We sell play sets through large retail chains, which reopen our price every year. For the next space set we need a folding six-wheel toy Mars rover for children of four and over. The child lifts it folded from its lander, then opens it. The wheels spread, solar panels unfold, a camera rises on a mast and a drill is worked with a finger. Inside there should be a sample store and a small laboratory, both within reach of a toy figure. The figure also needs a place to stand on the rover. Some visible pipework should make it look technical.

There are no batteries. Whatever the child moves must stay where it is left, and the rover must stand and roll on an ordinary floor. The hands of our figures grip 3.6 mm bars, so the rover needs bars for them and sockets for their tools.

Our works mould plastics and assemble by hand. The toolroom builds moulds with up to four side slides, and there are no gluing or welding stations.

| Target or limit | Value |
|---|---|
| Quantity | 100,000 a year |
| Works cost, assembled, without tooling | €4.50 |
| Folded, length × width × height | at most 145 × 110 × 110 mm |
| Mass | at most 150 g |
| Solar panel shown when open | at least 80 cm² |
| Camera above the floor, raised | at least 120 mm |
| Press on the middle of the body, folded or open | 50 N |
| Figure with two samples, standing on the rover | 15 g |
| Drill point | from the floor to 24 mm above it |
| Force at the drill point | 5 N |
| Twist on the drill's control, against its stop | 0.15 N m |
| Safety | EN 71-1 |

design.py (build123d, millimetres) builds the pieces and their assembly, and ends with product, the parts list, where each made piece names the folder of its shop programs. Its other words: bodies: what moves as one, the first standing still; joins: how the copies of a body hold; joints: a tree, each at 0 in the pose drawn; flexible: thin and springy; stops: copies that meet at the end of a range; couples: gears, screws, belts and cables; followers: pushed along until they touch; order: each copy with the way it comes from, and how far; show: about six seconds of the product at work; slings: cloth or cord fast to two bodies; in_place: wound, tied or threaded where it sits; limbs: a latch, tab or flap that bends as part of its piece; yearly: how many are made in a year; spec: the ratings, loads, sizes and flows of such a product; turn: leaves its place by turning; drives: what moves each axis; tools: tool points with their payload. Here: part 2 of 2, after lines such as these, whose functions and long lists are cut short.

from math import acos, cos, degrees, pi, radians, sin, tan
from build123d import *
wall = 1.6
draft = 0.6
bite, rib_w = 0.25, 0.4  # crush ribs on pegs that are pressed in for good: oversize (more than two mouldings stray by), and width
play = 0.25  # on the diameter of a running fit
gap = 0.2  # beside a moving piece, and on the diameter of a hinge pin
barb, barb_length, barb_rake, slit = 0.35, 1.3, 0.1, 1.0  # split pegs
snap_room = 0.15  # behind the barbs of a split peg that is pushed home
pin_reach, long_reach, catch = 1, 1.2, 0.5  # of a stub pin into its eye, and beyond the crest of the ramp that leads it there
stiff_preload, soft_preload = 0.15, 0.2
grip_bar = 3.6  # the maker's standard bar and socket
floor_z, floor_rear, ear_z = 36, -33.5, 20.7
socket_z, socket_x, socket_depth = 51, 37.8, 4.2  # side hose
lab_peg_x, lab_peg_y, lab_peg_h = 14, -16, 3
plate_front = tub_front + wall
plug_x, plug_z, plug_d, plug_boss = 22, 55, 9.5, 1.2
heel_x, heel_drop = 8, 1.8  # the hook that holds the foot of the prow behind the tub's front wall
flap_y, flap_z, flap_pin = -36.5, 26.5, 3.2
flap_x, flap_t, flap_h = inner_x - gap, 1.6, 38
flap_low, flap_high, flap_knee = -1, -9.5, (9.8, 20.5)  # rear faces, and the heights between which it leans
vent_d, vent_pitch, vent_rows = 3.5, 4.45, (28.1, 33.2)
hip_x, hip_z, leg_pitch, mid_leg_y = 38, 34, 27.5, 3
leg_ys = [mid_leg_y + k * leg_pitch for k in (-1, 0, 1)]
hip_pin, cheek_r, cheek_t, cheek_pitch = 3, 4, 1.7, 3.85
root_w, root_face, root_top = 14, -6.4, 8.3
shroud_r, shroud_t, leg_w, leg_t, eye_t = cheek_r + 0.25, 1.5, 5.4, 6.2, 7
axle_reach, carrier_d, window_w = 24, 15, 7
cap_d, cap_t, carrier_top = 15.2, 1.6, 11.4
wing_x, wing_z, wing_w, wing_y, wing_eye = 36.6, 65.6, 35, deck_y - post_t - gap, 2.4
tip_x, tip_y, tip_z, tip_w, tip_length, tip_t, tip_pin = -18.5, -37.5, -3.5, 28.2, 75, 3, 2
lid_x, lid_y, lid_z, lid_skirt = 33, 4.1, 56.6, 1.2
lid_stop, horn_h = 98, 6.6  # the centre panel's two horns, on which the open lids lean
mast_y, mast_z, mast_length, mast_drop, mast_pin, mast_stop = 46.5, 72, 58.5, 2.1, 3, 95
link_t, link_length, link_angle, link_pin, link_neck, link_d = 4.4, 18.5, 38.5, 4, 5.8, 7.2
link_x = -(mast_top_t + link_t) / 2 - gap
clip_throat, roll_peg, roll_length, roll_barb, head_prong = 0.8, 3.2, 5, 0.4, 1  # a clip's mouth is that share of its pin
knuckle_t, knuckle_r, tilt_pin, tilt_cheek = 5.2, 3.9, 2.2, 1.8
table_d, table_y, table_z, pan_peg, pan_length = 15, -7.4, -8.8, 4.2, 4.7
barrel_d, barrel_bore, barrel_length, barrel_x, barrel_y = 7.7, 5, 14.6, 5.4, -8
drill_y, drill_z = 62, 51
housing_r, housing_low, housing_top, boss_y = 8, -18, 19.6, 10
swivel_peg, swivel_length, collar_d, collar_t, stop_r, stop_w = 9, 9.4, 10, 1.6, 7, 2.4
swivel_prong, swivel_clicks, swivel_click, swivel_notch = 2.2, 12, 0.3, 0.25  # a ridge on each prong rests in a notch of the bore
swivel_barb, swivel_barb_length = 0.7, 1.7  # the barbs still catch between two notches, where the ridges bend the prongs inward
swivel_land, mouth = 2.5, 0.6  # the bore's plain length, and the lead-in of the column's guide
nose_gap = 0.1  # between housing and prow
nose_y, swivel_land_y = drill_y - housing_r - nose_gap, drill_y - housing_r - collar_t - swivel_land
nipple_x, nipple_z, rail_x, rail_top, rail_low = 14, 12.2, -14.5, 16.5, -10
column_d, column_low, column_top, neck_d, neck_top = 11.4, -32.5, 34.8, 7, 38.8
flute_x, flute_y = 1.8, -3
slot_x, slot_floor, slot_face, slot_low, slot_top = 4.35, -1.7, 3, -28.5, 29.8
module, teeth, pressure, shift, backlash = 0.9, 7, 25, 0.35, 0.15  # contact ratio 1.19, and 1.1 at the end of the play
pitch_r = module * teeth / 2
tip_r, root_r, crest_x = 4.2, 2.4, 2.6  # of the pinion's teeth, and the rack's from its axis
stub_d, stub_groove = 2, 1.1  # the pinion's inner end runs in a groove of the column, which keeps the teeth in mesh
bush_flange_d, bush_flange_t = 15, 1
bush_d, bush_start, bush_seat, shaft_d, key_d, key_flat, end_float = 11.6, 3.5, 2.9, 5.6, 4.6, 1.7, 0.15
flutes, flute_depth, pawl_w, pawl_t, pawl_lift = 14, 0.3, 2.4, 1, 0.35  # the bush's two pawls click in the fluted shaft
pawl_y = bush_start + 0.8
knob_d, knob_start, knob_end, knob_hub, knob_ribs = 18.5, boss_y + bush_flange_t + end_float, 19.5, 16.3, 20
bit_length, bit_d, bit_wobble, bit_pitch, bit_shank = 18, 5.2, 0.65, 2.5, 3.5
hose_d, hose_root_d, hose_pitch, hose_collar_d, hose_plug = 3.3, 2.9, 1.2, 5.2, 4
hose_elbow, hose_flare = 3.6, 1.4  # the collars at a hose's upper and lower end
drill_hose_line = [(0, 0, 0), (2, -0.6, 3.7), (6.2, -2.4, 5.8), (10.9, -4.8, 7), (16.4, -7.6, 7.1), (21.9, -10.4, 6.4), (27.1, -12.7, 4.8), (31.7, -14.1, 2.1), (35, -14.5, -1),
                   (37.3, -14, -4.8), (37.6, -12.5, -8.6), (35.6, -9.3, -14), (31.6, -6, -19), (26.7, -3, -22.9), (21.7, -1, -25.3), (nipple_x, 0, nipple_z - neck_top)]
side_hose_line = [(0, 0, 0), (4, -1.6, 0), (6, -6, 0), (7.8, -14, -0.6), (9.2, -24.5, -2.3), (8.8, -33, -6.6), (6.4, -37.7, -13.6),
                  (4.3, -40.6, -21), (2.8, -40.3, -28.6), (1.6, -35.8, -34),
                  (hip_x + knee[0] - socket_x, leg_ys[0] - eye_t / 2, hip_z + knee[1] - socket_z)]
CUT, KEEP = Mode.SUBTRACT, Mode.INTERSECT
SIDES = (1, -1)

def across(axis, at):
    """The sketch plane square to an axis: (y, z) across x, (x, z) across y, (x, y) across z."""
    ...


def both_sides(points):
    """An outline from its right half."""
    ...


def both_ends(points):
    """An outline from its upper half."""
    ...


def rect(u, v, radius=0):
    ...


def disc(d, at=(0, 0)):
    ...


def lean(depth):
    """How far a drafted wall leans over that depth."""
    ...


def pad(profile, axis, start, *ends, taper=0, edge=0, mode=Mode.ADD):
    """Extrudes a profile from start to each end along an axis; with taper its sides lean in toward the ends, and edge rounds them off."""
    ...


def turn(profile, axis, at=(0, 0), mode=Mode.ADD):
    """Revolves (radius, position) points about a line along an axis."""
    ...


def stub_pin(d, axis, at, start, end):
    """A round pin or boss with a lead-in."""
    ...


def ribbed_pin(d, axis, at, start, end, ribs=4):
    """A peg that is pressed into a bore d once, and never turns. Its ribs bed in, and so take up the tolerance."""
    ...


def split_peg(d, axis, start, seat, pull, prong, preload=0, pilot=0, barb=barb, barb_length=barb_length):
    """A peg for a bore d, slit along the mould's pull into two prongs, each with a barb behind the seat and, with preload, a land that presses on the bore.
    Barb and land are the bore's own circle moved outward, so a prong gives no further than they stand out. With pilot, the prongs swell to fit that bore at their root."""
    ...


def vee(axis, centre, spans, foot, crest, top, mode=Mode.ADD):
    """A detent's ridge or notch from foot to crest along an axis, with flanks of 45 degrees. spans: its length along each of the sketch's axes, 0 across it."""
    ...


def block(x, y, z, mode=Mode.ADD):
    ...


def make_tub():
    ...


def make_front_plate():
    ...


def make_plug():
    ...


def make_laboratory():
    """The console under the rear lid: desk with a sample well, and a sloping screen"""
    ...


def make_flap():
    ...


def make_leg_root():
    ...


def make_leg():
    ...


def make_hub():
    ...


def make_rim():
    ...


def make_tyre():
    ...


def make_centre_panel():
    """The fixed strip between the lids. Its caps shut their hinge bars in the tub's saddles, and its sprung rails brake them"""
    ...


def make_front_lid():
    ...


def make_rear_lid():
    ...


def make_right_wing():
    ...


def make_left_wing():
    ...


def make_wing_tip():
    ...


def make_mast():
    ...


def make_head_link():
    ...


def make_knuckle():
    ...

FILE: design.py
def make_turntable():
    back, middle, inner = table_y + wall, table_y + wall / 2, knuckle_t / 2 + gap / 2
    with BuildPart() as cheeks:
        pad(rect((inner, inner + tilt_cheek), (-14, 6)), "y", middle, 5, taper=draft)
        with BuildSketch(mode=Mode.PRIVATE) as profile:
            Circle(knuckle_r)
            Polygon((middle, -1.2), (-3, -1.1), (0, 0), (2.9, -2.6), (back, table_z - 1.5), (middle, table_z - 1.5), align=None)
        pad(profile.sketch, "x", 0, 10, mode=KEEP)
        stub_pin(tilt_pin, "x", (0, 0), inner + 0.5, knuckle_t / 2 - pin_reach)
        mirror(about=Plane.YZ)
    with BuildPart() as table:
        r, boss_end = table_d / 2, table_y + pan_length + 0.05 - snap_room
        turn([(pan_peg / 2 + 0.3, table_y), (r - 0.5, table_y), (r, table_y + 0.5), (r, back - 0.3), (r - 0.3, back), (pan_peg / 2 + 1.2, back),
              (pan_peg / 2 + 1, boss_end), (pan_peg / 2, boss_end), (pan_peg / 2, table_y + 0.3)], "y", (0, table_z))
        add(cheeks.part)
    return table.part


def make_camera():
    half, r, bore = barrel_length / 2, barrel_d / 2, barrel_bore / 2
    with BuildPart() as camera:
        turn([(0, 0), (6.5, 0), (6.5, -1.4), (6, -2), (0, -2)], "y")
        pad(rect((-8, 8), (-2, -0.05)), "z", 0, -7, 7, taper=draft, mode=KEEP)
        pad(rect((-3.6, 3.6), (barrel_y, -1.5)), "z", 0, -5, 5, taper=draft)
        pad(rect((-3, 3), (barrel_y - 0.8, barrel_y + 1.2)), "z", 0, -half + 1.2, half - 1.2, taper=draft)
        pad(both_ends([(barrel_y, 1), (barrel_y - 1, 1), (barrel_y - 1, 0.5), (barrel_y - 1.4, 0.4)]), "x", -3, 3)  # stepped bead across the bridge
        pad(rect((-1.5, 1.5), (barrel_y + 1.4, -2.1)), "z", 0, -6, 6, taper=-draft, mode=CUT)
        for s in SIDES:
            at = (s * barrel_x, barrel_y)
            turn(both_ends([(0, half), (r - 0.6, half), (r - lean(7), half - 0.5), (r, 0)]), "z", at)
            for end in SIDES:  # open barrels
                turn([(0, end * 0.7), (bore - 0.2, end * 0.7), (bore - 0.1, end * (half - 0.4)), (bore + 0.2, end * half), (0, end * half)], "z", at, mode=CUT)
        split_peg(pan_peg, "y", -0.1, pan_length, "z", head_prong, stiff_preload)
    return camera.part


# ---------------------------------------------------------------- drill

def column_section(grow=0):
    """Round, with two flutes in the back that keep it from turning."""
    with BuildSketch() as sketch:
        Circle(column_d / 2 + grow)
        for s in SIDES:
            Polygon((s * (flute_x + grow), flute_y - grow), (s * 8, flute_y - grow - 0.2), (s * 8, -8), (s * (flute_x + grow - 0.2), -8), align=None, mode=CUT)
    return sketch.sketch


def guide_room(end):
    """The column's guide from the pinion to one end of the housing, with its draft and the lead-in of its mouth."""
    throat = end - (mouth if end > 0 else -mouth)
    with BuildPart() as room:
        pad(column_section(play / 2), "z", 0, end, taper=-draft)
        loft([across("z", throat) * column_section(play / 2), across("z", end) * column_section(play / 2 + lean(abs(end)) + mouth)], ruled=True)
    return room.part


def make_drill_housing():
    r, back = housing_r, [(housing_r, 0), (housing_r - 0.1, -3.5), (4.8, -housing_r)]
    with BuildPart() as housing:
        with BuildSketch(mode=Mode.PRIVATE) as upper:
            with BuildLine():
                Polyline(*both_sides(back))
                ThreePointArc((-r, 0), (0, r), (r, 0))
            make_face()
        pad(upper.sketch, "z", 0, housing_top, edge=0.5)
        pad(both_sides([(4.6, r), (r - 0.1, 4), *back]), "z", 0, housing_low, edge=0.5)
        pad(disc(2 * r - 0.5), "y", 1, boss_y, taper=1)
        # Hose nipple on the right
        turn([(0, r - 2), (4.3, r - 2), (4.3, nipple_x - 2.2), (5, nipple_x - 1.6), (5, nipple_x - 0.5), (4.5, nipple_x), (0, nipple_x)], "x", (0, nipple_z))
        pad(disc(grip_bar, (0, nipple_z)), "x", nipple_x, nipple_x - socket_depth, mode=CUT)
        # Side rail: a grip bar under a two-collared head
        collar = lambda z: [(2.5, z - 2.2), (3.8, z - 1.6), (3.8, z - 0.6), (2.9, z)]
        turn([(0, rail_top - 9.7), *collar(rail_top - 7.5), *collar(rail_top), (0, rail_top)], "z", (rail_x, 0))
        for z in (rail_top - 7.5, rail_top):
            block((rail_x, 1 - r), (-2, 2), (z - 1.9, z - 0.3))
        with BuildLine(Plane.XZ, mode=Mode.PRIVATE) as rail:
            FilletPolyline((rail_x, rail_top - 9), (rail_x, rail_low + 1), (1 - r, rail_low - 1), radius=3)
        sweep(Plane((rail_x, 0, rail_top - 9), x_dir=(1, 2, 0), z_dir=(0, 0, -1)) * disc(grip_bar), rail.line)
        pad(rect((-3.8, 3.8), (housing_top - 5, housing_top - 2)), "y", -r, 0.3 - r, mode=CUT)  # sunk panel in the back
        # Swivel: collar, stop lug, and a split peg whose ridges click into the prow every 30 degrees and hold against the knob's torque
        pad(disc(collar_d), "y", -r, -r - collar_t)
        block((-stop_w / 2, stop_w / 2), (-r, -r - collar_t), (0, 0.2 - stop_r))
        seat = nose_gap - r - collar_t - swivel_length - snap_room
        split_peg(swivel_peg, "y", -r - collar_t, seat, "z", swivel_prong, barb=swivel_barb, barb_length=swivel_barb_length)
        for s in SIDES:
            vee("x", (seat + 0.7, 0), (2.6, 0), s * (swivel_peg / 2 - 0.2), s * (swivel_peg / 2 + swivel_click), 0.3)
        # The column's guide, and the pinion's way in
        add([guide_room(housing_low), guide_room(housing_top)], mode=CUT)
        pad(disc(2 * tip_r + 2 * gap), "y", 1, boss_y, taper=-draft, mode=CUT)
        turn([(0, boss_y - bush_seat), (bush_d / 2, boss_y - bush_seat), (bush_d / 2, boss_y - 0.3), (bush_d / 2 + 0.3, boss_y), (0, boss_y)], "y", mode=CUT)
    return housing.part


def rack_slot():
    """The slot in the column, with the rack along its right side."""
    pitch, datum, slope = pi * module, pitch_r + shift * module, tan(radians(pressure))
    half_gap = lambda x: pitch / 4 + backlash / 4 - (x - datum) * slope
    points = [(-slot_x, slot_low), (crest_x, slot_low)]
    for k in range(-int(-slot_low / pitch - 0.5), int(slot_top / pitch - 0.5) + 1):
        points += [(x, k * pitch + s * half_gap(x)) for x, s in ((crest_x, -1), (slot_x, -1), (slot_x, 1), (crest_x, 1))]
    return [*points, (crest_x, slot_top), (-slot_x, slot_top)]


def make_drill_column():
    r = column_d / 2
    with BuildPart() as lead_ins:  # the slot's ends slip into the guide however the column leans
        for end, s in ((slot_top, 1), (slot_low, -1)):
            turn([(r - mouth, end), (r + mouth, end), (r + mouth, end + s * 3.5 * mouth)], "z")
        block((-8, 8), (slot_face, 8), (column_low, column_top), mode=KEEP)
    with BuildPart() as column:
        pad(column_section(), "z", 0, column_low, column_top, edge=0.4)
        turn([(0, column_top), (neck_d / 2, column_top), (neck_d / 2 - lean(4), neck_top - 1), (neck_d / 2 - 0.8, neck_top), (0, neck_top)], "z")
        pad(rack_slot(), "y", slot_floor, slot_face, taper=-draft, mode=CUT)
        pad(rect((-8, 8), (slot_low - 0.05, slot_top + 0.05)), "y", slot_face, 8, taper=-draft, mode=CUT)
        pad(rect((-(stub_d + gap) / 2, (stub_d + gap) / 2), (slot_low + 2, slot_top - 2), 0.5), "y", slot_floor, slot_floor - stub_groove, mode=CUT)
        add(lead_ins.part, mode=CUT)
        pad(disc(grip_bar), "z", neck_top, neck_top - socket_depth, mode=CUT)
        pad(disc(grip_bar - 0.6), "z", neck_top - socket_depth, slot_top + 1.6, taper=1, mode=CUT)
        pad(disc(grip_bar), "z", column_low, slot_low, mode=CUT)
    return column.part


def make_drill_bit():
    collar, point = 1.5, 2.5
    with BuildPart() as bit:
        flights = bit_length - collar
        add(Solid.extrude_linear_with_rotation(across("z", -bit_length) * disc(bit_d, (bit_wobble, 0)).face(), (0, 0, -bit_length), (0, 0, flights), 360 * flights / bit_pitch))
        turn([(0, -bit_length + 0.05), (0.9, -bit_length + 0.05), (4, point * 1.6 - bit_length), (4, 0), (0, 0)], "z", mode=KEEP)  # blunt point
        turn([(0, -collar - 0.6), (2.8, -collar - 0.6), (3.6, -collar + 0.4), (3.6, -0.4), (2.9, 0), (0, 0)], "z")
        ribbed_pin(grip_bar, "z", (0, 0), 0, bit_shank)
    return bit.part


def pinion_outline():
    """Involute teeth with a full round root."""
    base_r = pitch_r * cos(radians(pressure))
    involute = lambda r: tan(acos(base_r / r)) - acos(base_r / r)
    thickness = module * (pi / 2 + 2 * shift * tan(radians(pressure))) - backlash / 2
    half_angle = lambda r: degrees(thickness / (2 * pitch_r) + involute(pitch_r) - involute(max(r, base_r)))
    polar = lambda r, angle: Vector(r, 0).rotate(Axis.Z, angle)
    radii = [base_r + (tip_r - base_r) * k / 5 for k in range(6)]
    with BuildSketch() as sketch:
        with BuildLine():
            for k in range(teeth):
                mid, step = k * 360 / teeth, 360 / teeth
                for s in SIDES:
                    Spline(*[polar(r, mid + s * half_angle(r)) for r in radii])
                ThreePointArc(polar(tip_r, mid - half_angle(tip_r)), polar(tip_r, mid), polar(tip_r, mid + half_angle(tip_r)))
                ThreePointArc(polar(base_r, mid + half_angle(base_r)), polar(root_r, mid + step / 2), polar(base_r, mid + step - half_angle(base_r)))
        make_face()
    return sketch.sketch


def key_section(grow=0):
    """The seat with two flats that carries the knob's torque."""
    with BuildSketch() as sketch:
        Circle(key_d / 2 + grow)
        Rectangle(2 * key_d, 2 * (key_flat + grow), mode=KEEP)
    return sketch.sketch


def make_pinion():
    start, end, key_end = slot_floor + gap, bush_start - end_float, knob_hub - 0.8
    with BuildPart() as ribs:
        pad(key_section(bite / 2), "y", knob_start, key_end - 0.5, taper=draft)
        with BuildSketch(mode=Mode.PRIVATE) as cross:
            Rectangle(2 * key_d, rib_w)
            Rectangle(rib_w, 2 * key_d)
        pad(cross.sketch, "y", knob_start, key_end, mode=KEEP)
    with BuildPart() as pinion:
        pad(pinion_outline(), "y", start, end)
        stub_pin(stub_d, "y", (0, 0), start, slot_floor - stub_groove + 0.1)
        with BuildSketch(mode=Mode.PRIVATE) as shaft:
            Circle(shaft_d / 2)
            with PolarLocations(shaft_d / 2, flutes):
                Polygon(*both_ends([(-flute_depth, 0.08), (0.1, flute_depth + 0.18)]), align=None, mode=CUT)
        pad(shaft.sketch, "y", end, knob_start, taper=draft)
        pad(key_section(-0.05), "y", knob_start, key_end, taper=draft, edge=0.4)
        add(ribs.part)
    return pinion.part


def make_bush():
    """The pinion's bearing and keeper. Its two pawls rest in the shaft's flutes."""
    end, seat, bore = boss_y + bush_flange_t, boss_y - bush_seat, (shaft_d + gap) / 2
    with BuildPart() as pawls:
        turn([(bore, bush_start), (bore + pawl_t - lean(7), bush_start), (bore + pawl_t, boss_y), (bore, boss_y)], "y")
        pad(rect((-9, 9), (-pawl_w / 2, pawl_w / 2)), "y", boss_y, bush_start, taper=draft, mode=KEEP)
        for s in SIDES:
            vee("x", (pawl_y, 0), (1.6, 0), s * bore, s * (shaft_d / 2 - pawl_lift), 0.16)
    with BuildPart() as spigot:
        ribbed_pin(bush_d, "y", (0, 0), boss_y, seat + gap, ribs=6)
        pad(disc(2 * tip_r - gap), "y", seat + gap, bush_start, taper=1)
        window = bore + pawl_t + 0.9
        pad(rect((-window, window), (-pawl_w / 2 - slit, pawl_w / 2 + slit), 1.2), "y", boss_y, bush_start, taper=-draft, mode=CUT)
    with BuildPart() as bush:
        pad(disc(bush_flange_d), "y", boss_y, end)
        add(spigot.part)
        pad(disc(2 * bore), "y", bush_start, end, mode=CUT)
        add(pawls.part)
    return bush.part


def make_knob():
    r, floor = knob_d / 2, knob_start + 1.6
    with BuildPart() as knob:
        turn([(0, knob_start), (r - 0.7, knob_start), (r - 0.7 - lean(8), knob_end - 0.4), (r - 1.1, knob_end), (r - 2, knob_end), (r - 2.4, floor),
              (4, floor), (3.7, knob_hub), (0, knob_hub)], "y")
        with BuildSketch(mode=Mode.PRIVATE) as ribs:
            with PolarLocations(r - 0.8, knob_ribs):
                Circle(0.8)
        pad(ribs.sketch, "y", knob_start, knob_end - 1, taper=draft)
        pad(key_section(), "y", knob_start, knob_hub, taper=draft, mode=CUT)
    return knob.part


# ---------------------------------------------------------------- hoses

def hose_stations(line, start_way, end_way):
    """(centre, direction, diameter) along a ribbed hose with a collar and a plug at each end."""
    path = Edge.make_spline([Vector(p) for p in line], tangents=[Vector(start_way), Vector(end_way)], scale=False)
    length, plug = path.length, grip_bar + bite
    ribbed = length - hose_elbow - hose_flare - 2
    ribs = round(ribbed / hose_pitch)
    head = lambda collar: [(-hose_plug, plug - 0.8), (0.5 - hose_plug, plug), (0, plug), (0.1, hose_collar_d), *((collar * k / 4, hose_collar_d) for k in range(1, 5))]
    body = [(hose_elbow + 1 + (k + share) * ribbed / ribs, d) for k in range(ribs) for share, d in ((0, hose_root_d), (0.3, hose_d), (0.7, hose_d))]
    marks = [*head(hose_elbow), *body, (length - hose_flare - 1, hose_root_d), *((length - s, d) for s, d in reversed(head(hose_flare)))]
    stations = []
    for s, d in marks:
        share = min(max(s / length, 0), 1)
        way = path.tangent_at(share)
        stations.append((path.position_at(share) + way * (s - share * length), way, d))
    return stations


def ribbed_hose(stations):
    """Moulded soft and solid, in the curve in which it lies."""
    sections, seam = [], Vector(1, 2, 3)
    for centre, way, d in stations:
        seam = (seam - way * seam.dot(way)).normalized()
        sections.append(Wire.make_circle(d / 2, Plane(centre, x_dir=seam, z_dir=way)))
    return Solid.make_loft(sections, ruled=True)


drill_hose_stations = hose_stations(drill_hose_line, (0, 0, 1), (-1, 0, 0))
side_hose_stations = hose_stations(side_hose_line, (1, 0, 0), (0, 1, 0))


def make_drill_hose():
    with BuildPart() as hose:
        add(ribbed_hose(drill_hose_stations))
    return hose.part


def make_right_hose():
    with BuildPart() as hose:
        add(ribbed_hose(side_hose_stations))
    return hose.part


def make_left_hose():
    with BuildPart() as hose:
        add(ribbed_hose(side_hose_stations))
        mirror(about=Plane.YZ, mode=Mode.REPLACE)
    return hose.part


# ---------------------------------------------------------------- places

legs = [(s, y) for s in SIDES for y in leg_ys]  # right rear to right front, then the left
hips = [Location((s * hip_x, y, hip_z), (0, 0, 90 - 90 * s)) for s, y in legs]
wheels = [Location((s * (hip_x - axle_reach), y, 0)) for s, y in legs]
tips = [(s * (wing_x + tip_x), tip_y, wing_z + tip_z) for s in SIDES]
link_at = Vector(link_x, mast_y - mast_length, mast_z)
link_way = Vector(0, -cos(radians(link_angle)), sin(radians(link_angle)))
link_turn = (90 - link_angle, 0, 0)
tilt_at = link_at + link_way * link_length
pan_at = tilt_at + Vector(0, table_y, table_z)
drill_at = (0, drill_y, drill_z)

if __name__ == "__main__":
    plug, root, leg, hub, rim, tyre, tip = make_plug(), make_leg_root(), make_leg(), make_hub(), make_rim(), make_tyre(), make_wing_tip()
    assembly = Compound(children=[
        Location((0, 0, 0)) * make_tub(),  # Tub-1
        Location((0, 0, 0)) * make_front_plate(),  # Front plate-1
        *[Location((s * plug_x, plate_front + plug_boss, plug_z)) * plug for s in SIDES],  # Plug
        Location((0, lab_peg_y, floor_z)) * make_laboratory(),  # Laboratory-1
        Location((0, flap_y, flap_z)) * make_flap(),  # Flap-1
        *[place * root for place in hips],  # Leg root
        *[place * leg for place in hips],  # Leg
        *[place * hub for place in wheels],  # Hub
        *[place * rim for place in wheels],  # Rim
        *[place * tyre for place in wheels],  # Tyre
        Location((0, 0, lid_z)) * make_centre_panel(),  # Centre panel-1
        Location((0, lid_y, lid_z)) * make_front_lid(),  # Front lid-1
        Location((0, -lid_y, lid_z), (0, 0, 180)) * make_rear_lid(),  # Rear lid-1
        Location((wing_x, 0, wing_z)) * make_right_wing(),  # Right wing-1
        Location((-wing_x, 0, wing_z)) * make_left_wing(),  # Left wing-1
        *[Location(at) * tip for at in tips],  # Wing tip
        Location((0, mast_y, mast_z)) * make_mast(),  # Mast-1
        Location(link_at, link_turn) * make_head_link(),  # Head link-1
        Location(tilt_at, link_turn) * make_knuckle(),  # Knuckle-1
        Location(tilt_at) * make_turntable(),  # Turntable-1
        Location(pan_at) * make_camera(),  # Camera-1
        Location(drill_at) * make_drill_housing(),  # Drill housing-1
        Location(drill_at) * make_drill_column(),  # Drill column-1
        Location((0, drill_y, drill_z + column_low)) * make_drill_bit(),  # Drill bit-1
        Location(drill_at) * make_pinion(),  # Pinion-1
        Location(drill_at) * make_bush(),  # Bush-1
        Location(drill_at) * make_knob(),  # Knob-1
        Location((0, drill_y, drill_z + neck_top)) * make_drill_hose(),  # Drill hose-1
        Location((socket_x, 0, socket_z)) * make_right_hose(),  # Right hose-1
        Location((-socket_x, 0, socket_z)) * make_left_hose(),  # Left hose-1
    ])


# ---------------------------------------------------------------- product

WHITE, RED, BLUE, ORANGE = "#f1e9e4 plastic", "#d81e26 plastic", "#1b3468 plastic", "#ee8f1c plastic"
SILVER, GREY, DARK, POM = "#8f8b8a plastic", "#8a8886 plastic", "#3a3638 plastic", "acetal (POM)"
mouldings = {
    "Tub": ("ABS", WHITE), "Front plate": ("ABS", WHITE), "Plug": (POM, RED), "Laboratory": ("ABS", GREY), "Flap": ("ABS", RED),
    "Leg root": (POM, SILVER), "Leg": ("ABS", WHITE), "Hub": (POM, ORANGE), "Rim": ("ABS", ORANGE), "Tyre": ("TPE", GREY),
    "Centre panel": ("ABS", BLUE), "Front lid": ("ABS", BLUE), "Rear lid": ("ABS", BLUE),
    "Right wing": ("ABS", BLUE), "Left wing": ("ABS", BLUE), "Wing tip": ("ABS", BLUE),
    "Mast": (POM, WHITE), "Head link": (POM, WHITE), "Knuckle": ("ABS", WHITE), "Turntable": (POM, WHITE), "Camera": ("ABS", WHITE),
    "Drill housing": ("ABS", RED), "Drill column": ("ABS", SILVER), "Drill bit": ("ABS", SILVER),
    "Pinion": (POM, DARK), "Bush": (POM, DARK), "Knob": ("ABS", RED),
    "Drill hose": ("TPE", RED), "Right hose": ("TPE", RED), "Left hose": ("TPE", RED),
}
corners = [f"{side} {place}" for side in ("right", "left") for place in ("rear", "middle", "front")]
numbered = list(enumerate(corners, 1))
sides = [("right", "Right wing-1", "Wing tip-1", 1), ("left", "Left wing-1", "Wing tip-2", -1)]
feed_ratio = radians(pitch_r)  # mm a degree: 19.8 mm a turn
feed_range = [tip_r - slot_top, -slot_low - tip_r]  # the pinion meets the slot's ends; 24 mm of the stroke lie above the floor, the rest needs the rover lifted
bit_point = [0, drill_y, drill_z + column_low - bit_length]
mast_up = {"mast": 90}
wings_open = {**mast_up, "right wing": 180, "left wing": 180}


def hinge(name, on, moves, at, axis, span=None, holds_by=None, **more):
    joint = {"name": name, "type": "hinge", "on": on, "moves": moves, "at": list(at), "axis": list(axis), **more}
    return joint | ({"range": span} if span else {}) | ({"holds_by": holds_by} if holds_by else {})


def cheek_limb(k, end):
    """An outer cheek of a leg root: it springs aside while its ridge rides from one notch of the leg to the other."""
    s, y = legs[k - 1]
    near, far = sorted((end * cheek_t, end * root_w / 2))
    return {"name": f"{corners[k - 1]} hip's {'fore' if s * end > 0 else 'aft'} cheek", "of": f"Leg root-{k}", "box": [[root_face, near, -shroud_r], [shroud_r, far, shroud_r]],
            "at": [s * (hip_x + root_face), y + s * end * cheek_pitch, hip_z], "axis": [0, 0, end], "range": [0, 4]}


def put(copies, way=None, travel=None):
    return {"put": copies.split(", ")} | ({"from": list(way), "travel": travel} if way else {})


def every(joint, value):
    return {f"{corner} {joint}": value for corner in corners}


UP, DOWN, FRONT, REAR, LEFT = (0, 0, 1), (0, 0, -1), (0, 1, 0), (0, -1, 0), (-1, 0, 0)

# The toy is unpowered: a hand moves every axis, and the wheels run free. Hips, drill swivel, drill feed and the shut rear lid click into detents.
# Mast, head, wings, tips, lids and flap turn on plain pins, and are braked by moulded springs. The wings lie on a rest when shut and when open.
product = {
    "name": "Folding six-wheel toy Mars rover",
    "yearly": 100000,
    # Of the bush only the two pawls are flexible, and of the centre panel its four 1.5 thick rails
    "pieces": {name: {"folder": name.lower().replace(" ", "_"), "material": material, "finish": finish} | ({"flexible": True} if name in ("Bush", "Centre panel") else {})
               for name, (material, finish) in mouldings.items()},
    "bodies": {
        "body": ["Tub-1"], "flap": ["Flap-1"], "front lid": ["Front lid-1"], "rear lid": ["Rear lid-1"],
        **{f"{corner} leg": [f"Leg-{k}"] for k, corner in numbered},
        # Each hose is plugged into two bodies, and is listed with one of them
        "right rear leg": ["Leg-1", "Right hose-1"], "left rear leg": ["Leg-4", "Left hose-1"],
        **{f"{corner} wheel": [f"Hub-{k}", f"Rim-{k}", f"Tyre-{k}"] for k, corner in numbered},
        **{f"{side} wing": [wing] for side, wing, _, _ in sides},
        **{f"{side} tip": [tip] for side, _, tip, _ in sides},
        "mast": ["Mast-1"], "link": ["Head link-1"], "knuckle": ["Knuckle-1"], "turntable": ["Turntable-1"], "camera": ["Camera-1"],
        "drill": ["Drill housing-1", "Bush-1", "Drill hose-1"], "knob": ["Pinion-1", "Knob-1"], "column": ["Drill column-1", "Drill bit-1"],
    },
    "joins": [
        ["Laboratory-1", "Tub-1", "press"], ["Plug-1", "Tub-1", "snap"], ["Plug-2", "Tub-1", "snap"], ["Flap-1", "Tub-1", "snap"],
        *[join for k, _ in numbered for join in ([f"Leg root-{k}", "Tub-1", "snap"], [f"Leg-{k}", f"Leg root-{k}", "snap"],
                                                 [f"Rim-{k}", f"Hub-{k}", "snap"], [f"Tyre-{k}", f"Rim-{k}", "press"])],
        ["Centre panel-1", "Tub-1", "press"], ["Rear lid-1", "Tub-1", "snap"],
        *[join for _, wing, tip, _ in sides for join in ([wing, "Tub-1", "snap"], [tip, wing, "snap"])],
        ["Mast-1", "Front plate-1", "snap"], ["Head link-1", "Mast-1", "snap"], ["Knuckle-1", "Head link-1", "snap"],
        ["Turntable-1", "Knuckle-1", "snap"], ["Camera-1", "Turntable-1", "snap"],
        ["Drill housing-1", "Front plate-1", "snap"], ["Bush-1", "Drill housing-1", "press"], ["Knob-1", "Pinion-1", "press"],
        ["Drill bit-1", "Drill column-1", "press"], ["Drill hose-1", "Drill housing-1", "press"], ["Drill hose-1", "Drill column-1", "press"],
        ["Right hose-1", "Tub-1", "press"], ["Right hose-1", "Leg-1", "press"], ["Left hose-1", "Tub-1", "press"], ["Left hose-1", "Leg-4", "press"],
    ],

    "joints": [
        *[hinge(f"{corner} hip", "body", f"{corner} leg", (s * hip_x, y, hip_z), (0, -s, 0), [0, 90], [f"Leg-{k}", f"Leg root-{k}"], lifted=True)
          for (k, corner), (s, y) in zip(numbered, legs)],
        *[hinge(f"{corner} wheel", f"{corner} leg", f"{corner} wheel", (s * (hip_x - axle_reach), y, carrier_top / 2), (0, 0, s))
          for corner, (s, y) in zip(corners, legs)],
        hinge("mast", "body", "mast", (0, mast_y, mast_z), LEFT, [0, mast_stop], ["Mast-1", "Front plate-1"]),
        hinge("head link", "mast", "link", link_at, LEFT, [-160, 128], ["Head link-1", "Mast-1"], after=mast_up),
        hinge("head roll", "link", "knuckle", link_at + link_way * (link_neck + roll_length / 2), link_way, None, ["Knuckle-1", "Head link-1"], after=mast_up),
        hinge("head tilt", "knuckle", "turntable", tilt_at, LEFT, [-36, 198], ["Turntable-1", "Knuckle-1"], after=mast_up),
        hinge("camera pan", "turntable", "camera", pan_at, REAR, None, ["Camera-1", "Turntable-1"], after=mast_up),
        *[hinge(f"{side} wing", "body", f"{side} wing", (s * wing_x, 0, wing_z), (0, s, 0), [0, 182], [wing, "Tub-1"], after=mast_up) for side, wing, _, s in sides],
        *[hinge(f"{side} tip", f"{side} wing", f"{side} tip", at, LEFT, [0, 195], [tip, wing], after=wings_open) for (side, wing, tip, _), at in zip(sides, tips)],
        hinge("front lid", "body", "front lid", (0, lid_y, lid_z), (1, 0, 0), [0, lid_stop], ["Front lid-1", "Centre panel-1"], after=wings_open),
        hinge("rear lid", "body", "rear lid", (0, -lid_y, lid_z), LEFT, [0, lid_stop], ["Rear lid-1", "Centre panel-1"], after=wings_open),
        hinge("flap", "body", "flap", (0, flap_y, flap_z), (1, 0, 0), [0, 90], ["Flap-1", "Tub-1"], after={**wings_open, "rear lid": 45}),
        hinge("drill swivel", "body", "drill", (0, nose_y, drill_z), FRONT, [-90, 90], ["Drill housing-1", "Front plate-1"]),
        hinge("drill knob", "drill", "knob", (0, drill_y + boss_y, drill_z), REAR, [v / feed_ratio for v in feed_range], ["Pinion-1", "Bush-1"], lifted=True),
        {"name": "drill feed", "type": "slide", "on": "drill", "moves": "column", "at": list(drill_at), "axis": list(UP), "range": feed_range},
    ],
    "stops": [
        {"joint": "mast", "at": mast_stop, "between": ["Mast-1", "Front plate-1"]},
        *[{"joint": f"{lid.lower()} lid", "at": lid_stop, "between": [f"{lid} lid-1", "Centre panel-1"]} for lid in ("Front", "Rear")],
        *[{"joint": f"{side} wing", "at": 0, "between": [wing, "Tub-1"]} for side, wing, _, _ in sides],
    ],
    "limbs": [cheek_limb(k, end) for k, _ in numbered for end in SIDES],
    "followers": [{"joint": cheek_limb(k, end)["name"], "between": [f"Leg root-{k}", f"Leg-{k}"], "toward": -1} for k, _ in numbered for end in SIDES],
    "couples": [{"follows": "drill feed", "drive": "drill knob", "ratio": feed_ratio, "between": ["Drill column-1", "Pinion-1"]}],
    # The hoses only bend: they are never taut, and stop nothing
    "slings": [["Right hose-1", "body", "right rear leg"], ["Left hose-1", "body", "left rear leg"], ["Drill hose-1", "drill", "column"]],
    "drives": [],  # no motor, cell or wire
    "order": [
        put("Tub-1"), put("Laboratory-1", UP, 35), put(", ".join(f"Leg root-{k}" for k, _ in numbered), DOWN, 25),
        {"put": ["Front plate-1"], "path": [[0, 0, heel_drop + gap], [0, 15, 0]]}, put("Plug-1, Plug-2", FRONT, 12), put("Flap-1", REAR, 20),
        *[step for (k, corner), (s, _) in zip(numbered, legs) for step in (
            {"group": f"{corner} roller", "steps": [put(f"Rim-{k}"), put(f"Tyre-{k}", UP, 20)]},
            {"group": f"{corner} leg", "steps": [put(f"Leg-{k}"), put(f"Hub-{k}", DOWN, 30), put(f"@{corner} roller", UP, 20)]},
            {"put": [f"@{corner} leg"], "turn": {"at": [s * hip_x, 0, hip_z], "axis": [0, -s, 0], "angle": 45}, "from": [s, 0, 1], "travel": 30})],
        put("Front lid-1, Rear lid-1", UP, 25), put("Centre panel-1", UP, 25),
        *[step for side, wing, tip, _ in sides for step in ({"group": f"{side} wing", "steps": [put(wing), put(tip, DOWN, 10)]}, put(f"@{side} wing", UP, 20))],
        {"group": "drill", "steps": [put("Drill housing-1"), put("Drill column-1", UP, 60), put("Pinion-1", FRONT, 20), put("Bush-1", FRONT, 15),
                                     put("Knob-1", FRONT, 12), put("Drill bit-1", DOWN, 10)]},
        put("@drill", FRONT, 20),
        {"group": "mast", "steps": [put("Mast-1"), put("Head link-1", link_way, 12), put("Knuckle-1", link_way, 12), put("Turntable-1", link_way, 15), put("Camera-1", REAR, 12)]},
        {"put": ["@mast"], "turn": {"at": [0, mast_y, mast_z], "axis": list(LEFT), "angle": 90}, "from": list(UP), "travel": 15},
        {"put": ["Drill hose-1", "Right hose-1", "Left hose-1"], "in_place": "threaded"},  # bent by hand, and each end pushed into its socket
    ],
    "show": [
        {"move": {**every("hip", 90), "mast": 90}, "seconds": 1.2},
        {"move": {"right wing": 170, "left wing": 170, "head link": 52, "head roll": 180, "head tilt": 129, "drill knob": 8 * 360 / teeth}, "seconds": 1.2},
        {"move": {"right tip": 155, "left tip": 155, "rear lid": 45, "camera pan": 40, "drill swivel": 60, **every("wheel", 360)}, "seconds": 1.2},
        {"move": {"flap": 90, "front lid": 80, "camera pan": -40, "drill swivel": 0, **every("wheel", 720)}, "seconds": 1.2},
        {"move": {"drill knob": 0, "camera pan": 0, "head link": 85}, "seconds": 1.2},
    ],
    "tools": [
        {"on": "Drill bit-1", "at": bit_point, "payload_kg": 0},
        {"on": "Flap-1", "at": [0, flap_y + flap_high + flap_t, flap_z + vent_rows[0]], "payload_kg": 0.015},  # the figure, with two samples
    ],
    "spec": {
        "grams": 115,
        "work": [{"drive": "drill knob", "by": "finger", "out": "drill feed", "travel": 24, "newtons": 5}],
        "loads": [  # a child leans on it, drills into the rock, and turns the knob against its stop
            {"on": "Tub-1", "newtons": 50, "way": list(DOWN)},
            {"on": "Drill bit-1", "newtons": 5, "way": list(UP), "at": bit_point},
            {"joint": "drill knob", "newton_metres": 0.15},
        ],
    },
}
